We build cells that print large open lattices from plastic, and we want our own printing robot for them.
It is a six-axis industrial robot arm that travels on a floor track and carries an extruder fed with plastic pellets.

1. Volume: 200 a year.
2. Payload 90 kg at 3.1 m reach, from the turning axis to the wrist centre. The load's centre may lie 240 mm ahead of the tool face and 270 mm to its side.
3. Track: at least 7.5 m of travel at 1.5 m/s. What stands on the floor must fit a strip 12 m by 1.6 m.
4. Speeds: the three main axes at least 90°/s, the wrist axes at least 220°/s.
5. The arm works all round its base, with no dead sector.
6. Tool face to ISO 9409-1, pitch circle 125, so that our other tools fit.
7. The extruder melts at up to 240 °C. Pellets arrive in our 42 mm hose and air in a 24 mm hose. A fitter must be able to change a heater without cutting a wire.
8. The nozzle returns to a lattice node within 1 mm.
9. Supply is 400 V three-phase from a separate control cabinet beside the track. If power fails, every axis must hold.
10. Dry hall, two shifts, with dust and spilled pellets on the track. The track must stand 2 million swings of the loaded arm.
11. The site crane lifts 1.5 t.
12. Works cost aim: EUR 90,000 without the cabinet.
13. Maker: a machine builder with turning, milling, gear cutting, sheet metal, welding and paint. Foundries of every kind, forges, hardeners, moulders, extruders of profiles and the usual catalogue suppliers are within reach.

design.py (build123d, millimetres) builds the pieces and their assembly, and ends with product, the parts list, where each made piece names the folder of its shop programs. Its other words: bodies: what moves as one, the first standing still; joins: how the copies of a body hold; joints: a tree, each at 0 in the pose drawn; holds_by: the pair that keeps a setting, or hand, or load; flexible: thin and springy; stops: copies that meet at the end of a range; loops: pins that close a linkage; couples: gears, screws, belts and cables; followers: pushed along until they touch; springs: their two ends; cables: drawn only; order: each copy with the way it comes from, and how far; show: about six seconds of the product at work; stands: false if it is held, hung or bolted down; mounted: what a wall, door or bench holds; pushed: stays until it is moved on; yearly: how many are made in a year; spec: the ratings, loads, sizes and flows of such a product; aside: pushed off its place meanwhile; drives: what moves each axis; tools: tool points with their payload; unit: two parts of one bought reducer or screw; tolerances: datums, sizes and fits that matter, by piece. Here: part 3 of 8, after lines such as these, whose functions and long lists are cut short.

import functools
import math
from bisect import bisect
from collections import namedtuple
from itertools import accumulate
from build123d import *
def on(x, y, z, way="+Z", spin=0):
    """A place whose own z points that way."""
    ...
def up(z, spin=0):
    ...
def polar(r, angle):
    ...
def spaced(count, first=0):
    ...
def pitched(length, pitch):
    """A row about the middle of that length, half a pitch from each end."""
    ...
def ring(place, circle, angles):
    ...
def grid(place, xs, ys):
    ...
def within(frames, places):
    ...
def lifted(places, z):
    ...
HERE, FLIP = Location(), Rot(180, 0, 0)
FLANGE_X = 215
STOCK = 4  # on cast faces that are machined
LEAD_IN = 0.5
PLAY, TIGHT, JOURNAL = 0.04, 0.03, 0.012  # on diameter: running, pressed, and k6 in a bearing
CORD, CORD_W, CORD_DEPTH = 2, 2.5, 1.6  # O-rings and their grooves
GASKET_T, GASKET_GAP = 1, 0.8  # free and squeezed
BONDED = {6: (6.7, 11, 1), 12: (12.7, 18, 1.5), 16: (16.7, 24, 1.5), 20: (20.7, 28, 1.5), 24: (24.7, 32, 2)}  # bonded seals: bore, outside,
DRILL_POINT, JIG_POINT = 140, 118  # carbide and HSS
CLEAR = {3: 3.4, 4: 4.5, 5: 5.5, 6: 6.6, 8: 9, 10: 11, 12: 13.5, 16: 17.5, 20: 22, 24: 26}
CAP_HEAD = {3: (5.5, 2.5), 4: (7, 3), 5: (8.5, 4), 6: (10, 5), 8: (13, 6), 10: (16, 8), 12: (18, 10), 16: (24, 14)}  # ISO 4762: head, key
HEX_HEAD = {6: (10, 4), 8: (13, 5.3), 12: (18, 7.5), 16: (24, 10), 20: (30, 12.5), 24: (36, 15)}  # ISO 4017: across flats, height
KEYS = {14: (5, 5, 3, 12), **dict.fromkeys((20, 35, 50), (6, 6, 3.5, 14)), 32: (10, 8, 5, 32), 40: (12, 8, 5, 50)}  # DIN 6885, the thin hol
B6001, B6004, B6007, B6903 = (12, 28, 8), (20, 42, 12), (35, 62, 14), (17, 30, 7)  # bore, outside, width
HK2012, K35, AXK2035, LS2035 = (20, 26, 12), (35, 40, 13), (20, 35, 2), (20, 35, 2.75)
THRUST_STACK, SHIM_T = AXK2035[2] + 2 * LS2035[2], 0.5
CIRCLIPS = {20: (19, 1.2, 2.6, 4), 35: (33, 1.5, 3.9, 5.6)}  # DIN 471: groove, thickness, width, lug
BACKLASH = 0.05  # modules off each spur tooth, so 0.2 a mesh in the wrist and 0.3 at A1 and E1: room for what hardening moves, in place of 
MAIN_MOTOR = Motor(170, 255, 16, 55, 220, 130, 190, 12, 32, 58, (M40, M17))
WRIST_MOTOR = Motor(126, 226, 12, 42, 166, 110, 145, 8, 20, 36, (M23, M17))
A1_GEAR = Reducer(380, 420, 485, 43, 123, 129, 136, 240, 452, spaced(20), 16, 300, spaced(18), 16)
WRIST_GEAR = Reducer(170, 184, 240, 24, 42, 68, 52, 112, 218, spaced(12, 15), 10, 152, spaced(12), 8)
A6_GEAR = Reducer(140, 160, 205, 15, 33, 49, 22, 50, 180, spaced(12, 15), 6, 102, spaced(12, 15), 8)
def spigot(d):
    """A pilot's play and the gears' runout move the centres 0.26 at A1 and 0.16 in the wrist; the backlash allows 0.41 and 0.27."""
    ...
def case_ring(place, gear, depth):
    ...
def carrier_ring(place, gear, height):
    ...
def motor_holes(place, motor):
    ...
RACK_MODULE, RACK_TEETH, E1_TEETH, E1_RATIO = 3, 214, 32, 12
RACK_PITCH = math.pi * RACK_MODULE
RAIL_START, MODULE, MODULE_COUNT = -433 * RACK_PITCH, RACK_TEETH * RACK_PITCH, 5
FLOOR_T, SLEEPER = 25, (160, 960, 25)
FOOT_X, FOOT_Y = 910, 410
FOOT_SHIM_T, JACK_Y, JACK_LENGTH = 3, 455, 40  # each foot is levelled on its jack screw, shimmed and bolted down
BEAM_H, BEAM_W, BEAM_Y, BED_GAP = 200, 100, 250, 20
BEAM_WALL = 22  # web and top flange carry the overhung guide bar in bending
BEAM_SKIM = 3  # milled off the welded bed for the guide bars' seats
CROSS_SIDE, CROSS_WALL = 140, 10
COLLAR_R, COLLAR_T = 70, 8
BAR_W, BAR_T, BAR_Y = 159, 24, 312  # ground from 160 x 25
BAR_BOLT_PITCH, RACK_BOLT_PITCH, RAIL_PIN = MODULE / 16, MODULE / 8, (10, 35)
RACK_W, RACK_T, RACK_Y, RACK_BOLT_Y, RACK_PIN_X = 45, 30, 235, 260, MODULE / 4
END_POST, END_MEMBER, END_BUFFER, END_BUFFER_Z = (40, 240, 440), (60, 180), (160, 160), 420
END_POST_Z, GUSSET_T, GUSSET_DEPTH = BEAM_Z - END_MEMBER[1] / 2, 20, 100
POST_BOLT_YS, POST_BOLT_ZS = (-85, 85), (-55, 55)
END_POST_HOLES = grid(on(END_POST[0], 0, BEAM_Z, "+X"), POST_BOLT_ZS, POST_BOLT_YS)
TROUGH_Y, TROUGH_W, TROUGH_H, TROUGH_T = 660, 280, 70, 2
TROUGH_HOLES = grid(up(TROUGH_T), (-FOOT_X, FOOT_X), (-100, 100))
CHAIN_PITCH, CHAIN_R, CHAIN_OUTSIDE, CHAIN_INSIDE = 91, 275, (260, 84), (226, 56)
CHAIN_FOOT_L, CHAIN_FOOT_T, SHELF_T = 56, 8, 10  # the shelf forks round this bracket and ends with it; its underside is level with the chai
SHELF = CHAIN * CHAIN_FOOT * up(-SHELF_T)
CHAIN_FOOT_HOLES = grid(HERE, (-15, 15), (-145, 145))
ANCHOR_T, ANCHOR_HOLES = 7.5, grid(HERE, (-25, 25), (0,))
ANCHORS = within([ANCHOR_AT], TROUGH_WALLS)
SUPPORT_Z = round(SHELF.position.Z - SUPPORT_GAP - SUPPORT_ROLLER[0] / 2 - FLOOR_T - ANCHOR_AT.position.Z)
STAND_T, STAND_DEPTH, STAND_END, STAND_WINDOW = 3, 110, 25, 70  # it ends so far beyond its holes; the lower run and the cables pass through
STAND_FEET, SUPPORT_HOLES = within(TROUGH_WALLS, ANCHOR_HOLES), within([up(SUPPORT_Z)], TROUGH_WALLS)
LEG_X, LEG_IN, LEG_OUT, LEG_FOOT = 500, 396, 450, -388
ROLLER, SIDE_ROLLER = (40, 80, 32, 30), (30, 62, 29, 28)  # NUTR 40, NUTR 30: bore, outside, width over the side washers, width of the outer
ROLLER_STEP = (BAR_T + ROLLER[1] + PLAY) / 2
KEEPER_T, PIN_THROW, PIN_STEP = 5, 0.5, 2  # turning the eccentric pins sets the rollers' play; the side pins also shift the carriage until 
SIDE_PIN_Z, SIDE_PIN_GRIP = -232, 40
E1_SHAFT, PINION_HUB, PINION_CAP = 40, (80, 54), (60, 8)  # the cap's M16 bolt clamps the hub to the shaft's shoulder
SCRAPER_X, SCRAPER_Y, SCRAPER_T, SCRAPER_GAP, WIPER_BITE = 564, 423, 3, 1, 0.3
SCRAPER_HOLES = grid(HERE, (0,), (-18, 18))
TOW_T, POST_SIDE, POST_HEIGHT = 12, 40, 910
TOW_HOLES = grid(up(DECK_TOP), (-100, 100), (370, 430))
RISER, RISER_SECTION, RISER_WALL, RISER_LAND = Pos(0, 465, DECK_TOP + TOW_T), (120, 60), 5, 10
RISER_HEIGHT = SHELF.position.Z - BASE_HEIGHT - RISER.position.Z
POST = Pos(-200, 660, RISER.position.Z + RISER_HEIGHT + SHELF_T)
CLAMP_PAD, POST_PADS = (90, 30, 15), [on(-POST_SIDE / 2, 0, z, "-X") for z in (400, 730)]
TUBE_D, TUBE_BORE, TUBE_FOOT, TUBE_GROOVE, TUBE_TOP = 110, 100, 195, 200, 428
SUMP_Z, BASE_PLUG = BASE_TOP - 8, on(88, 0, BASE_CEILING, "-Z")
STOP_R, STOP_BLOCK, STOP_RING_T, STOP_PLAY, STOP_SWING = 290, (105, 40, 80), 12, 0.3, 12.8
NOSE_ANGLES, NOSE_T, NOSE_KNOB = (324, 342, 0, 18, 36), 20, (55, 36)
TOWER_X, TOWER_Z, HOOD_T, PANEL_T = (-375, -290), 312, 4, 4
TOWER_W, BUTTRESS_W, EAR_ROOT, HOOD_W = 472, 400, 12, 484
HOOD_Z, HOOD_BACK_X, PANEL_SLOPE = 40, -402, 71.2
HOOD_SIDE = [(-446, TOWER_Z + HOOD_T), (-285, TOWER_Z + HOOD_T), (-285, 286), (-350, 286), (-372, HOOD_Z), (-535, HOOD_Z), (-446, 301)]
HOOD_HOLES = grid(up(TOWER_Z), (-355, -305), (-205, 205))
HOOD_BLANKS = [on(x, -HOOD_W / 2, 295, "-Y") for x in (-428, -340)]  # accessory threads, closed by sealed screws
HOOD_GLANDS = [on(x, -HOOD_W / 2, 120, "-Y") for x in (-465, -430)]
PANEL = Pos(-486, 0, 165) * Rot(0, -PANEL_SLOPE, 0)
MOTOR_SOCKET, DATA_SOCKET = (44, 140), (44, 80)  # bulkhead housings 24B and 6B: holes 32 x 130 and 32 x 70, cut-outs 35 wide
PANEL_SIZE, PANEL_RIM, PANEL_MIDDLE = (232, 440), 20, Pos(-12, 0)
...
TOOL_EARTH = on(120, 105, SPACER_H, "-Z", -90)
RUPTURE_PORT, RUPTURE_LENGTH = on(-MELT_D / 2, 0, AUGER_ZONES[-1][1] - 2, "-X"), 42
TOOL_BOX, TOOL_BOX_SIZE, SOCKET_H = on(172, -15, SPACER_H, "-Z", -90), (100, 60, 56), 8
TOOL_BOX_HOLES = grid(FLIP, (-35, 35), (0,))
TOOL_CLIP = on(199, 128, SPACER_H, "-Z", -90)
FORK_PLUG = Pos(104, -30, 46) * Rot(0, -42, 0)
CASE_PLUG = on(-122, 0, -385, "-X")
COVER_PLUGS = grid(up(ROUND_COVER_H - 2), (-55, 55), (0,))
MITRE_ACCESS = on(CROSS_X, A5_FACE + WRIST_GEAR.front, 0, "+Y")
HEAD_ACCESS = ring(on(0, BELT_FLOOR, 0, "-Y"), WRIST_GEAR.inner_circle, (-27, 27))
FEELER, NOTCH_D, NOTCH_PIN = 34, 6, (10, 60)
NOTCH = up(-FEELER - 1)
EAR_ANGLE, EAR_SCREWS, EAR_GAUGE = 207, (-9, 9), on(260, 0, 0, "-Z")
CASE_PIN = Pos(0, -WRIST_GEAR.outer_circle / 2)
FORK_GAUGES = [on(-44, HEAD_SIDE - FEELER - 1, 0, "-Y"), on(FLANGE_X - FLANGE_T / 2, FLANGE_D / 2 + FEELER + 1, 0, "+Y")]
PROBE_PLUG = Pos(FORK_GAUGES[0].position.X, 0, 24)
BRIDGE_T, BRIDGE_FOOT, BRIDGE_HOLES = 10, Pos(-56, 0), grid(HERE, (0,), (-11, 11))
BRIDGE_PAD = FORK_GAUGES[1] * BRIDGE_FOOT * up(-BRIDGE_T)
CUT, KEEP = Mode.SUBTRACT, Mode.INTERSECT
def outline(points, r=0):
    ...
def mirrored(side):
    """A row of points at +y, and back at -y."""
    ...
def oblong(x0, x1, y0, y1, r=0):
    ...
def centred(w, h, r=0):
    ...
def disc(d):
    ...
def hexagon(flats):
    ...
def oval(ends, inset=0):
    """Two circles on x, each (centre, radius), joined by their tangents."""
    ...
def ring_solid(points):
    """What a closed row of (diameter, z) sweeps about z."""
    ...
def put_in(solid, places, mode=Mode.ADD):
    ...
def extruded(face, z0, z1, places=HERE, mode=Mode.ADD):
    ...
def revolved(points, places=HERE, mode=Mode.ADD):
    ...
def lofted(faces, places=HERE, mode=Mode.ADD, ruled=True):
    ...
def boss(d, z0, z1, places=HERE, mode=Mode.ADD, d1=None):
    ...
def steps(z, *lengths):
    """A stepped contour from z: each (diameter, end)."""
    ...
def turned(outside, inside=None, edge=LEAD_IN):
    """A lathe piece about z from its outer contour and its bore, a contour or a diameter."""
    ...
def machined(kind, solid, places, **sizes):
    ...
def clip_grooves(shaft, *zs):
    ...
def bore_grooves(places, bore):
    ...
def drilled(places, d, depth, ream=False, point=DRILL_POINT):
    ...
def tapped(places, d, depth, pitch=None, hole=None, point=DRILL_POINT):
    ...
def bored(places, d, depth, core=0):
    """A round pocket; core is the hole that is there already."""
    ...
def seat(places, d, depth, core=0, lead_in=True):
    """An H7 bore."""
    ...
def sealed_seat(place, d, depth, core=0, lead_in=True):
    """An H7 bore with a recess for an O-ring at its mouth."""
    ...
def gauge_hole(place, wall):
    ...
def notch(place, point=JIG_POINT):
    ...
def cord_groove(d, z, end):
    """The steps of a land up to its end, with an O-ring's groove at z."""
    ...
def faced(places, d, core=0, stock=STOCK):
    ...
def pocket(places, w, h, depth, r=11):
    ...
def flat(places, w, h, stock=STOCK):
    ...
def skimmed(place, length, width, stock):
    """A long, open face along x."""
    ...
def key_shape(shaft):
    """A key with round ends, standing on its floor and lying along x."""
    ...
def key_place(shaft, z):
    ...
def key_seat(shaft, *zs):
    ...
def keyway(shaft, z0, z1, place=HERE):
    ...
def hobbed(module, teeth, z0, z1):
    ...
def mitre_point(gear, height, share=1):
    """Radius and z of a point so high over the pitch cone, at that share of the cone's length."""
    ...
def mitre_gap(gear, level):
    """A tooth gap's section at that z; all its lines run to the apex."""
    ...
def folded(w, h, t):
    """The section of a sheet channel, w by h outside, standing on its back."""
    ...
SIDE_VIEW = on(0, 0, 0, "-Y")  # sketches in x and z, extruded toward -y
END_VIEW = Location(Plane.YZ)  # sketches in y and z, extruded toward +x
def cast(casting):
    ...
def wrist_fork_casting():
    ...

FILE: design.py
def make_wrist_fork():
    cheek, nose = A5_SEAT * up(-WRIST_GEAR.front) * FLIP, A6_SEAT * up(-A6_GEAR.back)
    shafts = [on(x, BELT_FLOOR, 0, "-Y") for x in (0, CROSS_X)]
    with BuildPart() as fork:
        cast(wrist_fork_casting)
        faced(cheek, WRIST_GEAR.flange + 6, WRIST_GEAR.body - 2 * STOCK)
        seat(cheek, WRIST_GEAR.body, 20, WRIST_GEAR.body - 2 * STOCK)
        tapped(ring(cheek, WRIST_GEAR.outer_circle, WRIST_GEAR.outer_angles), 10, 23)
        faced(nose, 216, A6_GEAR.body - 2 * STOCK)
        sealed_seat(nose, A6_GEAR.body, 17, 50)
        tapped(case_ring(A6_SEAT, A6_GEAR, A6_GEAR.back), 6, 14)
        flat(on(33, CHEEK_OUT, 0, "-Y"), 270, 190)
        pocket(on(CROSS_X / 2, CHEEK_OUT, 0, "-Y"), CROSS_X + 66, 66, BELT_FLOOR - CHEEK_OUT, 32)
        bored(IDLER_BOLT * up(BELT_FLOOR - CHEEK_OUT), 64, BELT_FLOOR - CHEEK_OUT)
        tapped(IDLER_BOLT, 6, 12)
        seat(shafts, B6004[1] - JOURNAL, CROSS_BEARINGS[0] + B6004[2] - BELT_FLOOR)
        bored(shafts[0] * up(-32), 36, 6)
        seat(FORK_SEAL, SHAFT_SEAL[0], SHAFT_SEAL[1] + 1, lead_in=False)
        bore_grooves(FORK_CLIPS, B6004[1])
        tapped(OVAL_SCREWS, 6, 14)
        faced(FORK_GAUGES[0], 26, stock=8)
        gauge_hole(FORK_GAUGES[0], 32)
        flat(BRIDGE_PAD, 46, 70)
        tapped(within([BRIDGE_PAD], BRIDGE_HOLES), 6, 13)
        faced(HEAD_ACCESS, 22)
        tapped(HEAD_ACCESS, 16, 14, 1.5, 38)
        tapped(MITRE_ACCESS, 16, 14, 1.5, 48)
        tapped(A5_BUFFERS, 8, 14, point=JIG_POINT)
        tapped(FORK_PLUG, 16, 13, 1.5, 30)
    return fork.part


@functools.cache
def oval_cover_casting():
    with BuildPart() as skin:
        lofted([(-STOCK, oval(OVAL)), (8, oval(OVAL, 1.5)), (17, oval(OVAL, 7)), (24, oval(OVAL, 24))], ruled=False)
    with BuildPart() as room:
        lofted([(-STOCK - 1, oblong(-58, 128, -42, 42, 40)), (15, oblong(-54, 124, -38, 38, 36))])
    return skin.part, room.part


OVAL_COVER = on(0, CHEEK_OUT, 0, "-Y")


def make_oval_cover():
    screws = within([OVAL_COVER.inverse()], OVAL_SCREWS)
    with BuildPart() as cover:
        cast(oval_cover_casting)
        flat(Pos(33, 0, 0) * FLIP, 270, 190)
        faced(lifted(screws, 13), 13, stock=11)
        drilled(lifted(screws, 13), CLEAR[6], 14)
        tapped(PROBE_PLUG, 16, 13, 1.5, 15)
    return cover.part


@functools.cache
def round_cover_casting():
    with BuildPart() as skin:
        boss(WRIST_GEAR.flange, -STOCK, ROUND_COVER_H, d1=WRIST_GEAR.flange - 10)
        fillet(skin.edges().sort_by(Axis.Z)[-1], 24)
    with BuildPart() as room:
        boss(WRIST_GEAR.body - 2 * STOCK, -STOCK - 1, ROUND_COVER_H - 14, d1=WRIST_GEAR.body - 14)
        fillet(room.edges().sort_by(Axis.Z)[-1], 8)
    return skin.part, room.part

def make_round_cover():
    screws = ring(up(ROUND_COVER_GRIP), WRIST_GEAR.outer_circle, WRIST_GEAR.outer_angles)
    with BuildPart() as cover:
        cast(round_cover_casting)
        faced(FLIP, WRIST_GEAR.flange + 8, 168)
        sealed_seat(FLIP, WRIST_GEAR.body, 28, 168)
        faced(screws, 25, stock=ROUND_COVER_H - ROUND_COVER_GRIP)
        drilled(screws, CLEAR[10], ROUND_COVER_GRIP + 1)
        faced(COVER_PLUGS, 25, stock=2)
        tapped(COVER_PLUGS, 16, 16, 1.5)
    return cover.part


# ---- Rail

def make_floor_plate():
    with BuildPart() as plate:
        with BuildSketch():
            add(outline([(-180, -530), (180, -530), (300, -410), (300, 800), (-300, 800), (-300, -410)], 15))
            with Locations(*grid(HERE, (-250, 250), (-395, 470))):  # floor anchors
                Circle(13, mode=CUT)
        extrude(amount=FLOOR_T)
        tapped(grid(up(FLOOR_T), (FOOT_X - MODULE / 2, MODULE / 2 - FOOT_X), (-FOOT_Y, FOOT_Y)), 20, FLOOR_T + 5)
        tapped(grid(Pos(0, TROUGH_Y, FLOOR_T), (FOOT_X - MODULE / 2, MODULE / 2 - FOOT_X), (-100, 100)), 8, 14, point=JIG_POINT)
    return plate.part


def make_sleeper():
    with BuildPart() as sleeper:
        Box(*SLEEPER, align=(Align.CENTER, Align.CENTER, Align.MIN))
        drilled(grid(up(SLEEPER[2]), (0,), (-FOOT_Y, FOOT_Y)), CLEAR[20], SLEEPER[2] + 1)
        tapped(grid(up(SLEEPER[2]), (0,), (-JACK_Y, JACK_Y)), 16, SLEEPER[2] + 4)
    return sleeper.part


def make_foot_shim():
    with BuildPart() as shim:
        plate(oblong(-75, 75, BEAM_Y - FOOT_Y, 30, 5), FOOT_SHIM_T, [(CLEAR[24], [HERE])])
    return shim.part


def bar_pin(length):
    return Pos(length / 2 - BAR_BOLT_PITCH, 0)


def make_bed_beam():
    top = on(0, BEAM_SKIM - BEAM_H / 2, 0, "-Y")
    with BuildPart() as beam:
        with BuildSketch(Plane.YZ):
            Rectangle(BEAM_H, BEAM_W, align=(Align.CENTER, Align.MIN))
            with Locations((0, BEAM_WALL)):
                Rectangle(BEAM_H - 2 * BEAM_WALL, BEAM_W, align=(Align.CENTER, Align.MIN), mode=CUT)
        extrude(amount=(MODULE - BED_GAP) / 2, both=True)
        skimmed(top * Pos(0, BEAM_W / 2), MODULE - BED_GAP, BEAM_W, BEAM_SKIM)
        tapped(grid(top, pitched(MODULE, BAR_BOLT_PITCH), (BAR_Y - BEAM_Y,)), 12, BEAM_WALL + 4)
        drilled(grid(top, (-BAR_BOLT_PITCH, MODULE / 2 - BAR_BOLT_PITCH), (BAR_Y - BEAM_Y,)), RAIL_PIN[0], BEAM_WALL + 1, ream=True)
    return beam.part


def square_tube(side, wall, length):
    with BuildSketch() as section:
        Rectangle(side, side)
        Rectangle(side - 2 * wall, side - 2 * wall, mode=CUT)
    extrude(section.sketch, amount=length)


def make_cross_member():
    with BuildPart() as member:
        square_tube(CROSS_SIDE, CROSS_WALL, 2 * BEAM_Y)
    return member.part


def make_end_member():
    with BuildPart() as member:
        extruded(centred(*END_MEMBER), 0, 2 * BEAM_Y)
        tapped(grid(on(END_MEMBER[0] / 2, 0, BEAM_Y, "+X"), POST_BOLT_YS, POST_BOLT_ZS), 24, END_MEMBER[0] + 6)
    return member.part


def make_foot_collar():
    leg, out = FOOT_Y - BEAM_Y - BEAM_WALL, COLLAR_R + COLLAR_T
    with BuildPart() as collar:
        with BuildSketch():
            Circle(out)
            Circle(COLLAR_R, mode=CUT)
            Rectangle(2 * out, out, align=(Align.CENTER, Align.MIN), mode=KEEP)
        extrude(amount=55)
        for x in (-out, COLLAR_R):
            extruded(outline([(0, 0), (0, 55), (-20, 55), (-80, 120), (-leg, 120), (-leg, 0)]), x, x + COLLAR_T, END_VIEW)
    return collar.part


def guide_bar(length):
    top, rack_line = up(BAR_T), (RACK_BOLT_Y - BAR_Y,)
    extruded(centred(length - 0.2, BAR_W), 0, BAR_T)
    drilled(grid(top, pitched(length, BAR_BOLT_PITCH), (0,)), CLEAR[12], BAR_T + 1)
    tapped(grid(top, pitched(length, RACK_BOLT_PITCH), rack_line), 12, BAR_T + 4)
    drilled(top * bar_pin(length), RAIL_PIN[0], BAR_T + 3, ream=True)


def make_guide_bar():
    with BuildPart() as bar:
        guide_bar(MODULE)
        drilled(Pos(RACK_PIN_X, RACK_BOLT_Y - BAR_Y, BAR_T), RAIL_PIN[0], BAR_T + 3, ream=True)
        drilled(up(BAR_T), NOTCH_PIN[0], 17, ream=True, point=JIG_POINT)
    return bar.part


def make_end_bar():
    with BuildPart() as bar:
        guide_bar(MODULE / 2)
    return bar.part


def make_rack():
    slope, half = math.tan(math.radians(20)), (RACK_PITCH + 2 * BACKLASH * RACK_MODULE) / 4
    gap = [(s * (half - y * slope), y) for s, y in ((-1, -RACK_MODULE), (1, -RACK_MODULE), (1, 1.25 * RACK_MODULE), (-1, 1.25 * RACK_MODULE))]
    with BuildPart() as rack:
        back, end = RACK_W - RACK_MODULE, MODULE / 2 - 0.1
        teeth = [(x + RACK_PITCH * (k + 0.5) - MODULE / 2, y) for k in range(RACK_TEETH) for x, y in (gap[0], gap[3], gap[2], gap[1])]
        extruded(outline([(-end, back), (-end, -RACK_MODULE), *teeth, (end, -RACK_MODULE), (end, back)]), 0, RACK_T)
        drilled(grid(up(RACK_T), pitched(MODULE, RACK_BOLT_PITCH), (RACK_BOLT_Y - RACK_Y,)), CLEAR[12], RACK_T + 1)
        drilled(Pos(-RACK_PIN_X, RACK_BOLT_Y - RACK_Y, RACK_T), RAIL_PIN[0], RACK_T + 3, ream=True)
    return rack.part


def make_end_post():
    t, w, h = END_POST
    with BuildPart() as post:
        extruded(oblong(0, t, -w / 2, w / 2), END_POST_Z, END_POST_Z + h)
        drilled(END_POST_HOLES, CLEAR[24], t + 1)
        tapped(on(0, 0, END_BUFFER_Z, "-X"), 16, t + 4)
    return post.part


def make_post_gusset():
    with BuildPart() as gusset:
        plate(outline([(0, 0), (60, 0), (GUSSET_DEPTH, 100), (GUSSET_DEPTH, 180), (30, END_POST[2]), (0, END_POST[2])]), GUSSET_T, [])
    return gusset.part


def make_notch_pin():
    with BuildPart() as pin:
        turned(steps(-NOTCH_PIN[1], (NOTCH_PIN[0] + TIGHT, 0)))
        notch(HERE, DRILL_POINT)
    return pin.part


def make_chain_trough():
    with BuildPart() as trough:
        extruded(folded(TROUGH_W, TROUGH_H, TROUGH_T), 1 - MODULE / 2, MODULE / 2 - 1, END_VIEW)
        boss(CLEAR[8], -TROUGH_T, 0, TROUGH_HOLES, CUT)
        boss(CLEAR[8], -TROUGH_T, 0, within(ANCHORS, ANCHOR_HOLES), CUT)
    return trough.part


def make_chain_stand():
    width, back = TROUGH_W + 2 * STAND_T, STAND_DEPTH / 2
    with BuildPart() as stand:
        extruded(folded(width, STAND_DEPTH, STAND_T), -STAND_END, SUPPORT_Z + STAND_END, Pos(back, 0) * Rot(0, 0, 90))
        extruded(oblong(-back, STAND_DEPTH, -STAND_END, SUPPORT_Z + STAND_END, 10), -width, width, SIDE_VIEW, KEEP)
        extruded(oblong(back - 4 * STAND_T, STAND_DEPTH, -2 * STAND_END, STAND_WINDOW, STAND_T), -width, width, SIDE_VIEW, CUT)
        boss(CLEAR[8], 0, STAND_T, STAND_FEET + SUPPORT_HOLES, CUT)
    return stand.part


# ---- Carriage and base

def pin_head(roller, grip):
    """The outer face of a roller pin's head."""
    return up(-grip - roller[2] - 6) * FLIP


def roller_pin(roller, grip, screw):
    with BuildPart() as pin:
        head, end, shank = -grip - roller[2], Pos(PIN_THROW, 0, -0.5), roller[0] - PIN_STEP - PLAY
        turned(steps(head - 6, (roller[0] + 12, head), (roller[0] - PLAY, -0.5)))
        contour = [(shank - 2 * LEAD_IN, 0), (shank, -LEAD_IN), (shank, -grip)]
        machined("eccentric", ring_solid([*contour, (shank + 6, -grip), (shank + 6, 0)]), end, contour=contour, swing=roller[0] + 2 * PIN_THROW)
        tapped(end, screw, 2 * screw)
        drilled(grid(pin_head(roller, grip), (0,), (-12, 12)), 5, 4, point=JIG_POINT)  # for a pin spanner
        tapped(pin_head(roller, grip), 6, 8, hole=roller[2] // 2 + 9)  # the grease way to the hole in the roller's inner ring
        drilled(on((roller[0] - PLAY) / 2, 0, head + roller[2] / 2, "+X"), 3, roller[0] / 2 - 1, point=JIG_POINT)
    return pin.part


def make_roller_pin():
    return roller_pin(ROLLER, LEG_OUT - LEG_IN, 16)


def make_side_pin():
    return roller_pin(SIDE_ROLLER, SIDE_PIN_GRIP, 12)


def plate(shape, t, holes):
    """A flat sheet with its holes: (diameter, places)."""
    with BuildSketch() as blank:
        add(shape)
        for d, places in holes:
            add([Pos(place.position.X, place.position.Y) * disc(d) for place in places], mode=CUT)
    extrude(blank.sketch, amount=t)


def make_roller_keeper():
    with BuildPart() as keeper:
        plate(centred(46, 164, 22), KEEPER_T, [(CLEAR[16], grid(HERE, (0,), (-ROLLER_STEP, ROLLER_STEP))), (10, [HERE])])
    return keeper.part


def gear(module, teeth, width, bore):
    with BuildPart() as wheel:
        turned(steps(0, (module * (teeth + 2), width)), bore)
        keyway(round(bore), 0, width)
        hobbed(module, teeth, 0, width)
    return wheel.part


def make_rack_pinion():
    with BuildPart() as pinion:
        turned(steps(0, (RACK_MODULE * (E1_TEETH + 2), RACK_T), PINION_HUB), E1_SHAFT - TIGHT)
        keyway(E1_SHAFT, 0, PINION_HUB[1])
        hobbed(RACK_MODULE, E1_TEETH, 0, RACK_T)
    return pinion.part


def make_pinion_cap():
    with BuildPart() as cap:
        plate(disc(PINION_CAP[0]), PINION_CAP[1], [(CLEAR[16], [HERE])])
    return cap.part


def bar_comb(t, gap):
    """A plate whose slot follows the guide bar's edge at that gap; x points in over the bar."""
    edge, half = SCRAPER_Y - BAR_Y - BAR_W / 2 - gap, BAR_T / 2 + gap
    with BuildPart() as comb:
        plate(oblong(-12, 68, -30, 30, 4) - oblong(edge, 80, -half, half), t, [(CLEAR[6], SCRAPER_HOLES)])
    return comb.part


def make_scraper():
    return bar_comb(SCRAPER_T, SCRAPER_GAP)


def make_wiper():
    return bar_comb(GASKET_T, -WIPER_BITE)


def make_tow_plate():
    with BuildPart() as tow:
        plate(oblong(-120, 120, 350, RISER.position.Y + RISER_SECTION[1] / 2 + RISER_LAND, 15), TOW_T, [(CLEAR[12], TOW_HOLES), (12, [RISER])])  # the last hole vents the riser
    return tow.part


def make_tow_riser():
    with BuildPart() as riser:
        with BuildSketch():
            Rectangle(*RISER_SECTION)
            Rectangle(*(side - 2 * RISER_WALL for side in RISER_SECTION), mode=CUT)
        extrude(amount=RISER_HEIGHT)
    return riser.part


def make_chain_shelf():
    post, (x, y, _) = POST.position.X - SHELF.position.X, RISER.position - SHELF.position
    (a, b), tip = (side / 2 + RISER_LAND for side in RISER_SECTION), -CHAIN_FOOT_L / 2
    arm = outline([(tip, 165), (post, 165), (x + a, y + b), (x + a, y - b), (x - a, y - b), (post - 60, -120), (40, -165), (tip, -165)], 10)
    with BuildPart() as shelf:
        plate(arm - centred(CHAIN_FOOT_L + 10, CHAIN_OUTSIDE[0] + 4, 5), SHELF_T, [])
        tapped(lifted(CHAIN_FOOT_HOLES, SHELF_T), 8, SHELF_T + 3)
    return shelf.part


def make_hose_post():
    with BuildPart() as post:
        square_tube(POST_SIDE, 4, POST_HEIGHT)
    return post.part


def make_clamp_pad():
    with BuildPart() as pad:
        Box(*CLAMP_PAD, align=(Align.CENTER, Align.CENTER, Align.MIN))
        tapped(lifted(CLAMP_HOLES, CLAMP_PAD[2]), 8, CLAMP_PAD[2] + 3)
    return pad.part


def make_cable_tube():
    with BuildPart() as tube:
        turned(steps(TUBE_FOOT, *cord_groove(TUBE_D + 3 * TIGHT, TUBE_GROOVE, SUMP_Z), (TUBE_D - PLAY, TUBE_TOP)), TUBE_BORE)
    return tube.part


def make_trailing_ring():
    with BuildPart() as trailing:
        tongue = outline(mirrored([(-85, 180), (-STOP_R - 15, 69), (-STOP_R - 42, 45), (-STOP_R - STOP_BLOCK[0], 26)]), 4)
        plate(disc(A1_GEAR.carrier + 24) + tongue, STOP_RING_T, [(A1_GEAR.carrier + 2 * STOP_PLAY, [HERE])])
    return trailing.part


def make_trailing_stop():
    with BuildPart() as block:
        Box(*STOP_BLOCK, align=(Align.MAX, Align.CENTER, Align.MIN))
    return block.part


@functools.cache
def stop_nose_casting():
    d, w = NOSE_KNOB
    with BuildPart() as skin:
        extruded(outline(mirrored([(170, 158), polar(250, 43), polar(250, 29), polar(250, 15), (STOP_R - 2, w / 2), (STOP_R + 10, w / 2)])), -STOCK, NOSE_T + STOCK)
        boss(d, -w / 2, w / 2, on(STOP_R + 1, 0, 7, "+Y"))
    with BuildPart() as room:
        boss(A1_GEAR.body + 3, -2 * STOCK, NOSE_T + 2 * STOCK)
    return skin.part, room.part


def make_stop_nose():
    with BuildPart() as nose:
        cast(stop_nose_casting)
        flat([Pos(192, 0) * FLIP, Pos(192, 0, NOSE_T)], 108, 370)
        drilled(ring(up(NOSE_T), A1_GEAR.outer_circle, NOSE_ANGLES), CLEAR[16], NOSE_T + 1)
    return nose.part


def make_gauge_ear():
    with BuildPart() as ear:
        plate(outline(mirrored([polar(200, 15), polar(250, 15), (EAR_GAUGE.position.X + 14, 14)])), NOSE_T, [(A1_GEAR.body + 0.4, [HERE])])
        drilled(ring(up(NOSE_T), A1_GEAR.outer_circle, EAR_SCREWS), CLEAR[16], NOSE_T + 1)
        gauge_hole(EAR_GAUGE, NOSE_T)
    return ear.part


def make_connector_hood():
    with BuildPart() as hood:
        extruded(folded(HOOD_W, 300, HOOD_T), -600, -280, up(TOWER_Z + HOOD_T) * FLIP * END_VIEW)
        extruded(outline(HOOD_SIDE), -HOOD_W, HOOD_W, SIDE_VIEW, KEEP)
        boss(CLEAR[8], 0, HOOD_T, HOOD_HOLES, CUT)
        tapped(HOOD_GLANDS, 20, HOOD_T + 3, 1.5)
        tapped(HOOD_BLANKS, 6, HOOD_T + 3)
    return hood.part


def socket_holes(size):
    return grid(HERE, (6 - size[0] / 2, size[0] / 2 - 6), (5 - size[1] / 2, size[1] / 2 - 5))


SOCKETS = ((MOTOR_SOCKET, MAIN_SOCKET_AT), (MOTOR_SOCKET, MOTOR_SOCKET_AT), (DATA_SOCKET, DATA_SOCKET_AT))
SOCKET_HOLES = [place * hole for size, place in SOCKETS for hole in socket_holes(size)]


def hood_wall(low, high):
    """A wall across the hood, with its upper corners in the hood's bends."""
    face = oblong(low, high, HOOD_T - HOOD_W / 2, HOOD_W / 2 - HOOD_T)
    return face.fillet_2d(1.6 * HOOD_T, face.vertices().sort_by(Axis.X)[-2:])


def panel_outline(inset=0):
    return PANEL_MIDDLE * centred(*(side - 2 * inset for side in PANEL_SIZE), 8)


def make_panel_frame():
    run, rise = polar(1, PANEL_SLOPE)
    with BuildPart() as frame:
        plate(hood_wall((HOOD_Z - PANEL.position.Z) / rise, (TOWER_Z - PANEL.position.Z - PANEL_T * run) / rise) - panel_outline(PANEL_RIM), PANEL_T, [])
        tapped(lifted(PANEL_HOLES, PANEL_T), 5, PANEL_T + 2)
        tapped(EARTH_AT, 8, PANEL_T + 3)
    return frame.part


def make_panel_gasket():
    with BuildPart() as gasket:
        plate(panel_outline() - panel_outline(PANEL_RIM), GASKET_T, [(CLEAR[5], PANEL_HOLES)])
    return gasket.part


def make_connector_panel():
    with BuildPart() as panel:
        plate(panel_outline(), PANEL_T, [(CLEAR[5], PANEL_HOLES)])
        for (w, h), place in SOCKETS:
            extruded(centred(w - 9, h - 27, 3), -PANEL_T, 0, PANEL_LID.inverse() * place, CUT)
        tapped(within([PANEL_LID.inverse()], SOCKET_HOLES), 4, PANEL_T + 2)
    return panel.part


def make_hood_back():
    with BuildPart() as back:
        plate(hood_wall(HOOD_Z - HARNESS_Z, TOWER_Z - HARNESS_Z), PANEL_T, [(72, [HERE])])
        tapped(lifted(ENTRY_HOLES, PANEL_T), 4, PANEL_T + 2)
    return back.part


def make_hood_floor():
    front = PANEL.position.X - (PANEL.position.Z - HOOD_Z - PANEL_T) / math.tan(math.radians(PANEL_SLOPE))
    with BuildPart() as floor:
        plate(oblong(front, HOOD_BACK_X - PANEL_T, HOOD_T - HOOD_W / 2, HOOD_W / 2 - HOOD_T), PANEL_T, [])
    return floor.part


# ---- Column

def make_a1_pinion():
    return gear(A1_MODULE, A1_PINION_TEETH, 34, MAIN_MOTOR.shaft - TIGHT)


def make_converter_box():
    w, h, depth = RDC_BOX
    with BuildPart() as box:
        extruded(centred(w, h), 0, depth)
        pocket(up(depth), w - 2 * RDC_WALL, h - 2 * RDC_WALL, depth - RDC_FLOOR)
        drilled(lifted(RDC_FEET, RDC_FLOOR), CLEAR[6], RDC_FLOOR + 1)
        tapped(lifted(RDC_POSTS, RDC_FLOOR), 3, 7, point=JIG_POINT)
        tapped(RDC_LID_HOLES, 4, 12)
        tapped(RDC_GLANDS, 20, RDC_WALL + 3, 1.5, RDC_WALL + 3)
    return box.part


def make_converter_lid():
    with BuildPart() as lid:
        plate(centred(*RDC_BOX[:2], 2), 2, [(CLEAR[4], RDC_LID_HOLES)])
    return lid.part


def make_lid_gasket():
    w, h, _ = RDC_BOX
    with BuildPart() as gasket:
        plate(centred(w, h, 2) - centred(w - 2 * RDC_WALL, h - 2 * RDC_WALL, 11), GASKET_T, [(CLEAR[4], RDC_LID_HOLES)])
    return gasket.part


def make_converter_board():
    with BuildPart() as board:
        plate(centred(*RDC_BOARD[:2]), RDC_BOARD[2], [(3.2, RDC_POSTS)])
    return board.part


def make_hose_bracket():
    t, top = HOSE_BRACKET_T, HOSE_BRACKET_CLAMP.position.Y
    with BuildPart() as bracket:
        extruded(folded(200, 120, t), -50, 50, Pos(0, top - 100, 0) * END_VIEW)
        extruded(oblong(-50, 50, -16, top), 0, 120, mode=KEEP)
        boss(CLEAR[8], 0, t, CLAMP_HOLES, CUT)
        boss(CLEAR[8], -t, 0, within([HOSE_BRACKET_CLAMP], CLAMP_HOLES), CUT)
    return bracket.part


# ---- Counterbalance

PIVOT_END = EYE_W + 0.4
PIVOT_HOLES = grid(up(PIVOT_END), (0,), (-14, 14))


def make_pivot_pin():
    with BuildPart() as pin:
        turned(steps(-52, (PIVOT_SHANK + 2 * TIGHT, 0), (PIVOT_D - 3 * PLAY, PIVOT_END)))  # pressing the bush in closes its bore by half of this play
        tapped(PIVOT_HOLES, 10, 18)
    return pin.part


def make_pivot_cap():
    with BuildPart() as cap:
        plate(disc(90), KEEPER_T, [(CLEAR[10], PIVOT_HOLES)])
    return cap.part


def make_cylinder_eye():
    with BuildPart() as eye:
        turned(steps(-EYE_W / 2, (EYE_D, EYE_W / 2)), EYE_BUSH - 3 * TIGHT, edge=1)
        flat(on(EYE_FLAT, 0, 0, "+X"), 100, 100, EYE_D / 2 - EYE_FLAT)
    return eye.part


def make_cylinder_barrel():
    with BuildPart() as barrel:
        turned(steps(EYE_FLAT, (BARREL_D, NOSE_START - 1), *cord_groove(BARREL_NOSE - 2 * PLAY, NOSE_GROOVE, BARREL_END)), BARREL_BORE)
        drilled(on(-BARREL_D / 2, 0, EYE_FLAT + 25, "-X"), 4, 10)  # vents the room behind the piston
    return barrel.part


def make_cylinder_head():
    with BuildPart() as head:
        turned(steps(HEAD_START, (HEAD_D, HEAD_END - 10), (70, HEAD_MOUTH)),
               steps(HEAD_START, (BARREL_D, NOSE_START), (BARREL_NOSE, BARREL_END), (BARREL_BORE - 5, GUIDE_START), (GUIDE_D, GUIDE_END), (ROD_SEAL[0], SEAL_LIP), (ROD_D + 0.3, WIPER_SEAT),
                     (ROD_WIPER[0], HEAD_MOUTH)))
        ports = within(ELBOWS, [on(0, 0, 0, "+X")])
        flat(ports, 110, 70, HEAD_D / 2 - HEAD_FLAT)
        drilled(ports, 8, 22)
        tapped(FILL_PORT, 10, 12, 1, 25, point=JIG_POINT)
    return head.part


def make_guide_bush():
    with BuildPart() as bush:
        turned(steps(GUIDE_START, (GUIDE_D + 3 * TIGHT, GUIDE_END)), ROD_D + 3 * PLAY)  # pressing it in closes the bore by 0.08, which leaves 0.08 of play on the plated rod
    return bush.part


def make_flask_elbow():
    with BuildPart() as elbow:
        Box(ELBOW_LENGTH, ELBOW_SIDE, ELBOW_SIDE, align=(Align.MIN, Align.CENTER, Align.CENTER))
        drilled(on(0, 0, 0, "-X"), 8, FLASK_OFFSET - HEAD_FLAT)
        tapped(FLASK_PORT, 20, 17, 1.5, 28, point=JIG_POINT)
        tapped(GAUGE_PORT, 16, 14, 1.5, 28, point=JIG_POINT)
    return elbow.part


def make_piston():
    with BuildPart() as piston:
        land, end = BARREL_BORE - 0.1, ROD_THREAD + 1.5
        turned(steps(0, (land, 12), (BARREL_BORE - 8, 18), (land, end)), steps(0, (24, ROD_THREAD), (BONDED[24][1] + 0.1, end)))
    return piston.part


def make_piston_rod():
    with BuildPart() as rod:
        turned(steps(-ROD_LENGTH - ROD_THREAD, (24, -ROD_LENGTH - 4), (21, -ROD_LENGTH), (ROD_GROUND, 0), (21, 4), (24, ROD_THREAD)))
        revolved([(0, 0), (2 * ROD_CENTRE * math.tan(math.radians(30)), 0), (0, -ROD_CENTRE)], [up(ROD_THREAD), FLIP * up(ROD_LENGTH + ROD_THREAD)], CUT)
    return rod.part


def make_rod_pin():
    with BuildPart() as pin:
        turned(steps(-ROD_PIN_LENGTH, (ROD_PIN_D - PLAY, 0)), edge=1)
        tapped(ROD_KEEPER_PIN, 8, 16)
    return pin.part


def make_rod_keeper():
    with BuildPart() as keeper:
        plate(oblong(-24, 24, -76, 28, 23), KEEPER_T, [(CLEAR[8], ROD_KEEPER_PIN + ROD_KEEPER_LUG)])
    return keeper.part


# ---- Forearm and wrist

def make_hose_tray():
    start, end, width = TRAY
    with BuildPart() as tray:
        extruded(folded(width, 42, TRAY_T), start, end, up(PAD_Z) * END_VIEW)
        boss(CLEAR[10], 0, TRAY_T, ARM_PADS, CUT)
        boss(CLEAR[8], -TRAY_T, TRAY_T, within([TRAY_CLAMP], CLAMP_HOLES) + within([RETRACTOR], RETRACTOR_HOLES), CUT)
        boss(CLINCH_HOLE, -TRAY_T, 0, CLINCH_NUTS, CUT)
    return tray.part


def hose_cover(side, *slots):
    width = TRAY[2] + 2 * COVER_T
    with BuildPart() as cover:
        extruded(folded(width, 150, COVER_T), -200, 600, up(COVER_TOP) * FLIP * END_VIEW)
        boss(CLEAR[6], -COVER_T, 0, HOSE_COVER_HOLES, CUT)
        extruded(side, -width, width, SIDE_VIEW, KEEP)
        for slot in slots:
            extruded(slot, -width, 0, SIDE_VIEW, CUT)
    return cover.part


def make_hose_cover():
    end, height = LOOP_SLOT
    return hose_cover(outline(HOSE_COVER), oblong(TRAY[0], end, CONDUIT_Z - height / 2, CONDUIT_Z + height / 2, 25))


def make_front_hose_cover():
    return hose_cover(oblong(COVER_SEAM + 2, TRAY[1], HOSE_COVER[0][1], COVER_TOP))


def make_return_spring():
    with BuildPart() as spring:
        tube(SPRING_D - 2 * SPRING_WIRE, SPRING_D, 0, SPRING_FITTED)
    return spring.part


def make_coupling_sleeve():
    with BuildPart() as sleeve:
        turned(steps(-SLEEVE_LENGTH / 2, (SLEEVE_D, SLEEVE_LENGTH / 2)), SHAFT_D + PLAY)
        keyway(SHAFT_D, -SLEEVE_LENGTH / 2, SLEEVE_LENGTH / 2)
        tapped(SLEEVE_SCREWS, 6, 9, hole=9)
    return sleeve.part


SLEEVE_SCREWS = [on(-SLEEVE_D / 2, 0, z, "-X") for z in (-14, 14)]

KEY_IN = KEYS[SHAFT_D][3] / 2 + 2  # a key's middle from the end of its shaft


def make_shaft_end():
    with BuildPart() as stub:
        turned(steps(0, (SHAFT_D, STUB_END - 4), (CARBON_D, STUB_END), (CARBON_BORE - 0.2, STUB_END + STUB_BOND)))
        key_seat(SHAFT_D, KEY_IN)
    return stub.part


def mitre_seat():
    key_seat(MITRE_SEAT, MITRE_KEY)
    tapped(up(MITRE_END), 5, 12)


def make_a6_shaft():
    with BuildPart() as shaft:
        turned(steps(CORE_START, (SHAFT_D, -A6_MITRE.back), (MITRE_SEAT + JOURNAL, MITRE_END)))
        key_seat(SHAFT_D, CORE_START + KEY_IN)
        mitre_seat()
    return shaft.part


def pinion_shaft(teeth_at):
    with BuildPart() as shaft:
        z0, z1 = teeth_at - 1, teeth_at + WHEEL_W + 1
        turned(steps(PINION_END, (SHAFT_D + JOURNAL, CASE_BACK), (25, z0), (SPUR_MODULE * (PINION_TEETH + 2), z1), (17, CASE_WALL), (B6001[0] + JOURNAL, CASE_WALL + B6001[2])))
        key_seat(SHAFT_D, PINION_END + KEY_IN)
        hobbed(SPUR_MODULE, PINION_TEETH, z0, z1)
    return shaft.part


def make_a4_pinion():
    return pinion_shaft(A4_WHEEL_AT)


def make_a5_pinion():
    return pinion_shaft(A5_WHEEL_AT)


def make_a4_wheel():
    return gear(SPUR_MODULE, WHEEL_TEETH, WHEEL_W, 50 - TIGHT)


def make_a5_wheel():
    return gear(SPUR_MODULE, WHEEL_TEETH, WHEEL_W, TUBE_OD - TIGHT)


def seal_track(grow=0):
    """The O-ring's way between motor plate and wrist case: outside the gears, inside the screws."""
    land = 2 * (3.7 + grow)
    face = (disc(CASE_BORE + land) + [Pos(line.position) * disc(PINION_ROOM + land) for line in LINES]).faces()[0]
    return face.fillet_2d(8 - grow, [corner for corner in face.vertices() if abs(corner.Y) > 1])


def make_motor_plate():
    with BuildPart() as motor_plate:
        turned(steps(PLATE_BACK, (spigot(ARM_MOUTH), PLATE_SEAT), (244, CASE_BACK)),
               steps(PLATE_BACK, (WRIST_MOTOR.pilot + 2 * CORD_W, PLATE_BACK + CORD_DEPTH), (WRIST_MOTOR.pilot, PLATE_BACK + 5), (60, CASE_BACK)))
        groove = (seal_track(CORD_W / 2) - seal_track(-CORD_W / 2)).faces()[0]
        machined("track", Solid.extrude(groove, (0, 0, -CORD_DEPTH)), up(CASE_BACK), wire=seal_track().outer_wire(), w=CORD_W, depth=CORD_DEPTH)
        drilled(PLATE_PINS, 6, 10, ream=True)
        seat(lifted(LINES, CASE_BACK), B6004[1] - JOURNAL, B6004[2])
        bored(lifted(LINES, CASE_BACK - B6004[2]), 30, 12)
        bored(within(lifted(LINES, PLATE_BACK), [FLIP]), SHAFT_SEAL[0] + 5, PLATE_SEAT - PLATE_BACK)
        seat(within(lifted(LINES, PLATE_SEAT), [FLIP]), *SHAFT_SEAL, lead_in=False)
        drilled(ring(up(CASE_BACK), WRIST_GEAR.outer_circle, LONG_ANGLES), CLEAR[10], 26)
        bored(PLATE_SCREWS, 15, 9)
        drilled(lifted(PLATE_SCREWS, -9), CLEAR[8], 17)
        tapped(motor_holes(up(PLATE_BACK), WRIST_MOTOR), 8, 17)
    return motor_plate.part


def make_wrist_case():
    floor = A4_FACE - WRIST_GEAR.length - 2
    with BuildPart() as case:
        turned([(244, CASE_BACK), (244, -350), (240, -345), (240, CASE_FRONT)],
               steps(CASE_BACK, (CASE_BORE, CASE_WALL), (70, floor), (WRIST_GEAR.body, CASE_FRONT - CORD_DEPTH), (WRIST_GEAR.body + 2 * CORD_W, CASE_FRONT)))
        bored(within(lifted(LINES, CASE_BACK), [FLIP]), PINION_ROOM, CASE_WALL - CASE_BACK)
        seat(within(lifted(LINES, CASE_WALL), [FLIP]), B6001[1] + JOURNAL, B6001[2] + WAVE_H)
        bored(within(lifted(LINES, CASE_WALL + B6001[2] + WAVE_H), [FLIP]), 22, 2)
        drilled(within(PLATE_PINS, [FLIP]), 6, 10, ream=True)
        tapped(CASE_PLUG, 16, 20, 1.5)
        drilled(ring(up(CASE_FRONT), WRIST_GEAR.outer_circle, LONG_ANGLES), CLEAR[10], 70)
        drilled(within(ring(up(CASE_BACK), WRIST_GEAR.outer_circle, LONG_ANGLES), [FLIP]), CLEAR[10], 70)
        tapped(ring(up(CASE_FRONT), WRIST_GEAR.outer_circle, SHORT_ANGLES), 10, 21)
        drilled(CASE_PIN * up(CASE_FRONT), NOTCH_PIN[0], 31, ream=True)
        tapped(lifted(PLATE_SCREWS, PLATE_SEAT - CASE_BACK), 8, 18)
    return case.part


def make_a5_tube():
    with BuildPart() as tube:
        turned(steps(TUBE_START, (TUBE_OD + JOURNAL, TUBE_END)), steps(TUBE_START, (TUBE_ID, TUBE_END - HK2012[2]), (CUP_SEAT, TUBE_END)))
        revolved([(TUBE_OD, TUBE_START), (TUBE_OD + 1, TUBE_START), (TUBE_OD + 1, TUBE_STEP), (TUBE_OD, TUBE_STEP)], mode=CUT)
        clip_grooves(TUBE_OD, *TUBE_CLIPS)
        key_seat(TUBE_OD, *TUBE_KEYS)
    return tube.part


TUBE_SHIM = -TUBE_MITRE.back - SHIM_T
TUBE_CLIPS = (A5_WHEEL_AT - 1.6, A5_WHEEL_AT + WHEEL_W + 0.1, TUBE_BEARING + B6007[2] + 0.1, TUBE_BEARING - 1.6, TUBE_SHIM - CIRCLIPS[TUBE_OD][1])
CROSS_CLIP = PULLEY_AT - PULLEY_RIM[1] - 1.3
TUBE_KEYS = (A5_WHEEL_AT + WHEEL_W / 2, TUBE_END - 20)
PULLEY_KEY = PULLEY_AT + PULLEY_W / 2 + 1


def make_cross_shaft():
    with BuildPart() as shaft:
        turned(steps(PULLEY_AT - 6, (SHAFT_D + JOURNAL, CROSS_BEARINGS[1] + B6004[2]), (25, CROSS_BEARINGS[0]), (SHAFT_D + JOURNAL, MITRE_SHOULDER), (MITRE_SEAT + JOURNAL, MITRE_END)))
        clip_grooves(SHAFT_D, CROSS_CLIP)
        key_seat(SHAFT_D, PULLEY_KEY)
        mitre_seat()
    return shaft.part


def groove_side(d, cutter=0):
    """Half a belt groove on +x, or the way of a cutter of that radius: its root, where the root's arc meets the tip's, and where that runs into the rim."""
    root, tip, apart = d / 2 - GROOVE_DEPTH + GROOVE_R, d / 2 - GROOVE_TIP_R, GROOVE_R + GROOVE_TIP_R
    angle = math.degrees(math.acos((root ** 2 + tip ** 2 - apart ** 2) / (2 * root * tip)))
    centre = Vector(root, 0)
    return centre - Vector(GROOVE_R - cutter, 0), centre + (Vector(*polar(tip, angle)) - centre) * (GROOVE_R - cutter) / apart, Vector(*polar(d / 2 + cutter, angle))


def belt_grooves(d, teeth, width):
    root, waist, rim = groove_side(d)
    with BuildSketch(mode=Mode.PRIVATE) as groove:
        with BuildLine():
            bottom = RadiusArc(root, waist, GROOVE_R)
            TangentArc(waist, rim, tangent=bottom % 1)
            Polyline(rim, (rim.X + 1, rim.Y), (rim.X + 1, 0))
            mirror(about=Plane.XZ)
        make_face()
    machined("flutes", Solid.extrude(groove.face(), (0, 0, -width)), [FLIP * Rot(0, 0, a) for a in spaced(teeth)], d=d, depth=width)


def make_idler_pulley():
    with BuildPart() as pulley:
        turned(steps(0, (IDLER_D, PULLEY_W - 0.5), (35, PULLEY_W + 2.5)), steps(0, (B6903[1] - JOURNAL, 2 * B6903[2] + 1), (B6903[1] - 3, PULLEY_W + 2.5)), edge=0.3)
        belt_grooves(IDLER_D, IDLER_TEETH, PULLEY_W - 0.5)
    return pulley.part


def make_belt_pulley():
    hub_end = CROSS_BEARINGS[1] - PULLEY_AT - 0.1
    with BuildPart() as pulley:
        turned(steps(0, (PULLEY_D, PULLEY_W), (PULLEY_RIM[0], PULLEY_W + PULLEY_RIM[1]), (27, hub_end)), SHAFT_D, edge=0.3)  # 0.012 tight on its k6 shaft, 0.018 loose at 150 C
        keyway(SHAFT_D, 0, hub_end)
        belt_grooves(PULLEY_D, PULLEY_TEETH, PULLEY_W)
    return pulley.part


def make_belt_flange():
    with BuildPart() as rim:
        plate(disc(PULLEY_RIM[0]), PULLEY_RIM[1], [(SHAFT_D + 0.4, [HERE])])
    return rim.part


def make_idler_eccentric():
    with BuildPart() as hub:
        turned(steps(0, (B6903[0] + JOURNAL, IDLER_H - 3), (B6903[0] + 3, IDLER_H)), edge=0.3)
        drilled(Pos(IDLER_THROW, 0, IDLER_H), CLEAR[6], IDLER_H + 1)
        drilled(Pos(-5.5, 0, IDLER_H), 3, 8, point=JIG_POINT)  # for the pin that turns it
    return hub.part


def make_oval_gasket():
    with BuildPart() as gasket:
        plate(oval(OVAL, 0.5) - oval(OVAL, 20), GASKET_T, [(CLEAR[6], within([OVAL_COVER.inverse()], OVAL_SCREWS))])
    return gasket.part


def make_gauge_bridge():
    with BuildPart() as bridge:
        extruded(oblong(-68, 10, -20, 20), -BRIDGE_T, 0)
        drilled(within([BRIDGE_FOOT], BRIDGE_HOLES), CLEAR[6], BRIDGE_T + 1)
        gauge_hole(HERE, BRIDGE_T)
    return bridge.part


def make_tool_flange():
    with BuildPart() as flange:
        turned(steps(-FLANGE_T, (FLANGE_D, 0)), steps(-FLANGE_T, (A6_GEAR.pilot + 2 * CORD_W, CORD_DEPTH - FLANGE_T), (A6_GEAR.pilot, -8), (FLANGE_BORE, 0)))
        bored(carrier_ring(HERE, A6_GEAR, 0), 15, 9)
        drilled(carrier_ring(HERE, A6_GEAR, 0), CLEAR[8], FLANGE_T + 1)
        tapped(ring(HERE, FLANGE_CIRCLE, spaced(12)[1:]), 10, FLANGE_T + 3, hole=FLANGE_T + 3)
        drilled(Pos(FLANGE_CIRCLE / 2, 0, 0), 10, 12, ream=True)
        notch(on(FLANGE_X, 0, 0, "+X").inverse() * FORK_GAUGES[1] * NOTCH)
    return flange.part


# ---- Extruder

def make_tool_spacer():
    with BuildPart() as spacer:
        turned(steps(-6, (FLANGE_BORE - PLAY, 0), (FLANGE_D + 20, SPACER_H)), 40)
        drilled(lifted(TOOL_SCREWS, -TOOL_PLATE_T), CLEAR[10], SPACER_H + 1)
        drilled(on(FLANGE_CIRCLE / 2, 0, 0, "-Z"), 10, 12, ream=True)
    return spacer.part


def make_tool_plate():
    with BuildPart() as tool:
        shape = outline([(-100, -95), (110, -95), (EXTRUDER_X + 50, -50), (EXTRUDER_X + 50, 50), (232, 75), (232, 150), (200, 230), (130, 230), (85, 95), (-100, 95)], 15)
        plate(shape, TOOL_PLATE_T, [(MELT_D + 0.4, [Pos(EXTRUDER_X, 0)]), (CLEAR[10], TOOL_SCREWS)])
        drilled(within([Pos(EXTRUDER_X, 0, TOOL_PLATE_T)], MELT_SCREWS), CLEAR[8], TOOL_PLATE_T + 1)
        tapped(within([VALVE * up(-SPACER_H)], VALVE_HOLES) + within([up(-SPACER_H)], [*within([TOOL_CLAMP], CLAMP_HOLES), TOOL_EARTH]), 8, TOOL_PLATE_T + 3)
        drilled(within([up(-SPACER_H) * TOOL_BOX], lifted(TOOL_BOX_HOLES, TOOL_PLATE_T)), CLEAR[5], TOOL_PLATE_T + 1)
        tapped(up(-SPACER_H) * TOOL_CLIP, 6, TOOL_PLATE_T + 3)
    return tool.part


def make_feed_block():
    with BuildPart() as block:
        extruded(outline(FEED_SECTION), -FEED_SIDE / 2, FEED_SIDE / 2, END_VIEW)
        drilled(up(SPACER_H), AUGER_D + 1, SPACER_H - FEED_TOP)
        seat(up(SPACER_H), MELT_D + PLAY, 5, AUGER_D)
        tapped(lifted(MELT_SCREWS, SPACER_H), 8, 18)
        seat(on(0, 0, FEED_TOP, "-Z"), 50, 5, AUGER_D)
        tapped(DRIVE_SCREWS, 5, 13)
        drilled(FEED_PORT, FEED_PIPE[0] + 0.5, FEED_SOCKET, point=JIG_POINT)
        drilled(FEED_PORT, FEED_PIPE[0] - 2 * FEED_PIPE[1], FEED_THROAT - 2, point=JIG_POINT)
    return block.part


def make_feed_pipe():
    d, wall = FEED_PIPE
    with BuildPart() as pipe:
        with BuildLine(Plane.YZ):
            FilletPolyline((0, 0), (0, FEED_RUN + FEED_TANGENT), tuple(FEED_END.position)[1:], radius=FEED_BEND)
        with BuildSketch():
            Circle(d / 2)
            Circle(d / 2 - wall, mode=CUT)
        sweep()
    return pipe.part


def make_melt_barrel():  # honed tube, induction-hardened instead of nitrided
    with BuildPart() as barrel:
        turned(steps(SPACER_H - 4, (MELT_D, MELT_END)), AUGER_D)
        tapped(up(MELT_END), LANCE_D, LANCE_THREAD + 3, 1.5)
        tapped(RUPTURE_PORT, 10, 16, 1, 18, point=JIG_POINT)
    return barrel.part


def make_barrel_flange():
    with BuildPart() as flange:
        turned(steps(0, MELT_FLANGE), MELT_D + 0.1)
        drilled(lifted(MELT_SCREWS, MELT_FLANGE[1]), CLEAR[8], MELT_FLANGE[1] + 1)
    return flange.part


def make_nozzle_lance():
    """Its two shoulders seal the melt against barrel and nozzle."""
    with BuildPart() as lance:
        relief = LANCE_D - 2.5
        turned(steps(MELT_END - LANCE_THREAD, (LANCE_D, MELT_END - 3), (relief, MELT_END), (LANCE_BODY, LANCE_END), (relief, LANCE_END + 3), (LANCE_D, LANCE_END + LANCE_THREAD)), LANCE_BORE)
        drilled(on(LANCE_BODY / 2, 0, MELT_END + 12, "+X"), 5, 5, point=JIG_POINT)  # for a hook spanner
    return lance.part


def make_nozzle():
    with BuildPart() as nozzle:
        turned([(NOZZLE_D, LANCE_END), (NOZZLE_D, LANCE_END + 30), (30, LANCE_END + 36), (8, NOZZLE_TIP)])
        tapped(on(0, 0, LANCE_END, "-Z"), LANCE_D, LANCE_THREAD + 3, 1.5)
        drilled(on(0, 0, LANCE_END, "-Z"), LANCE_BORE, 55)
        drilled(up(NOZZLE_TIP), 4, 22)
        drilled(on(NOZZLE_D / 2, 0, LANCE_END + 6, "+X"), 5, 3.5, point=JIG_POINT)  # for a hook spanner
    return nozzle.part


# ---- Bought parts

def tube(bore, d, z0, z1, places=HERE, mode=Mode.ADD):
    revolved([(bore, z0), (d, z0), (d, z1), (bore, z1)], places, mode)


def shaft_key(shaft, z):
    put_in(key_shape(shaft), key_place(shaft, z))


@functools.cache
def make_cap_screw(d, length):
    head, key = CAP_HEAD[d]
    with BuildPart() as screw:
        revolved([(0, -length), (d - 1.2, -length), (d, 0.6 - length), (d, 0), (head, 0), (head, 0.9 * d), (head - 0.2 * d, d), (0, d)])
        extruded(hexagon(key), 0.45 * d, d, mode=CUT)
    return screw.part


@functools.cache
def make_hex_bolt(d, length):
    flats, height = HEX_HEAD[d]
    with BuildPart() as bolt:
        extruded(hexagon(flats), 0, height)
        revolved([(0, -length), (d - 1.2, -length), (d, 0.6 - length), (d, 0), (0, 0)])
    return bolt.part


def make_washer_screw(d, length, washer):
    """A socket screw with a captive washer, from the washer's face."""
    with BuildPart() as screw:
        put_in(make_cap_screw(d, length), up(washer[1]))
        boss(washer[0], 0, washer[1])
    return screw.part


def mitre_dish(size):
    """Radius and z of the face inside the teeth, and the teeth's inner end as a share of the cone."""
    toe = 1 - size.face * math.sqrt(2) / (MITRE_MODULE * size.teeth)
    return *mitre_point(size, -1.6 * MITRE_MODULE, toe), toe


def make_mitre_gear(size):
    """A ground zerol bevel gear of 45 degrees, below its apex; its teeth are drawn without their curve."""
    dish_r, dish_z, toe = mitre_dish(size)
    (heel_r, heel_z), (tip_r, tip_z), (toe_r, toe_z) = mitre_point(size, -2 * MITRE_MODULE), mitre_point(size, MITRE_MODULE), mitre_point(size, MITRE_MODULE, toe)
    with BuildPart() as wheel:
        turned([(size.hub, -size.back), (size.hub, heel_z), (2 * heel_r, heel_z), (2 * tip_r, tip_z), (2 * toe_r, toe_z)],
               [(size.bore - size.tight, -size.back), (size.bore - size.tight, dish_z), (2 * dish_r - 1, dish_z), (2 * toe_r - 1, toe_z)])
        keyway(size.bore, -size.back, toe_z)
        if size == TUBE_MITRE:
            boss(LS2035[1] + 2, TUBE_END, 0, mode=CUT)
        put_in(Solid.make_loft([mitre_gap(size, z) for z in (heel_z - 1, toe_z + 1)], True), [Rot(0, 0, a) for a in spaced(size.teeth, 180 / size.teeth)], CUT)
    return wheel.part
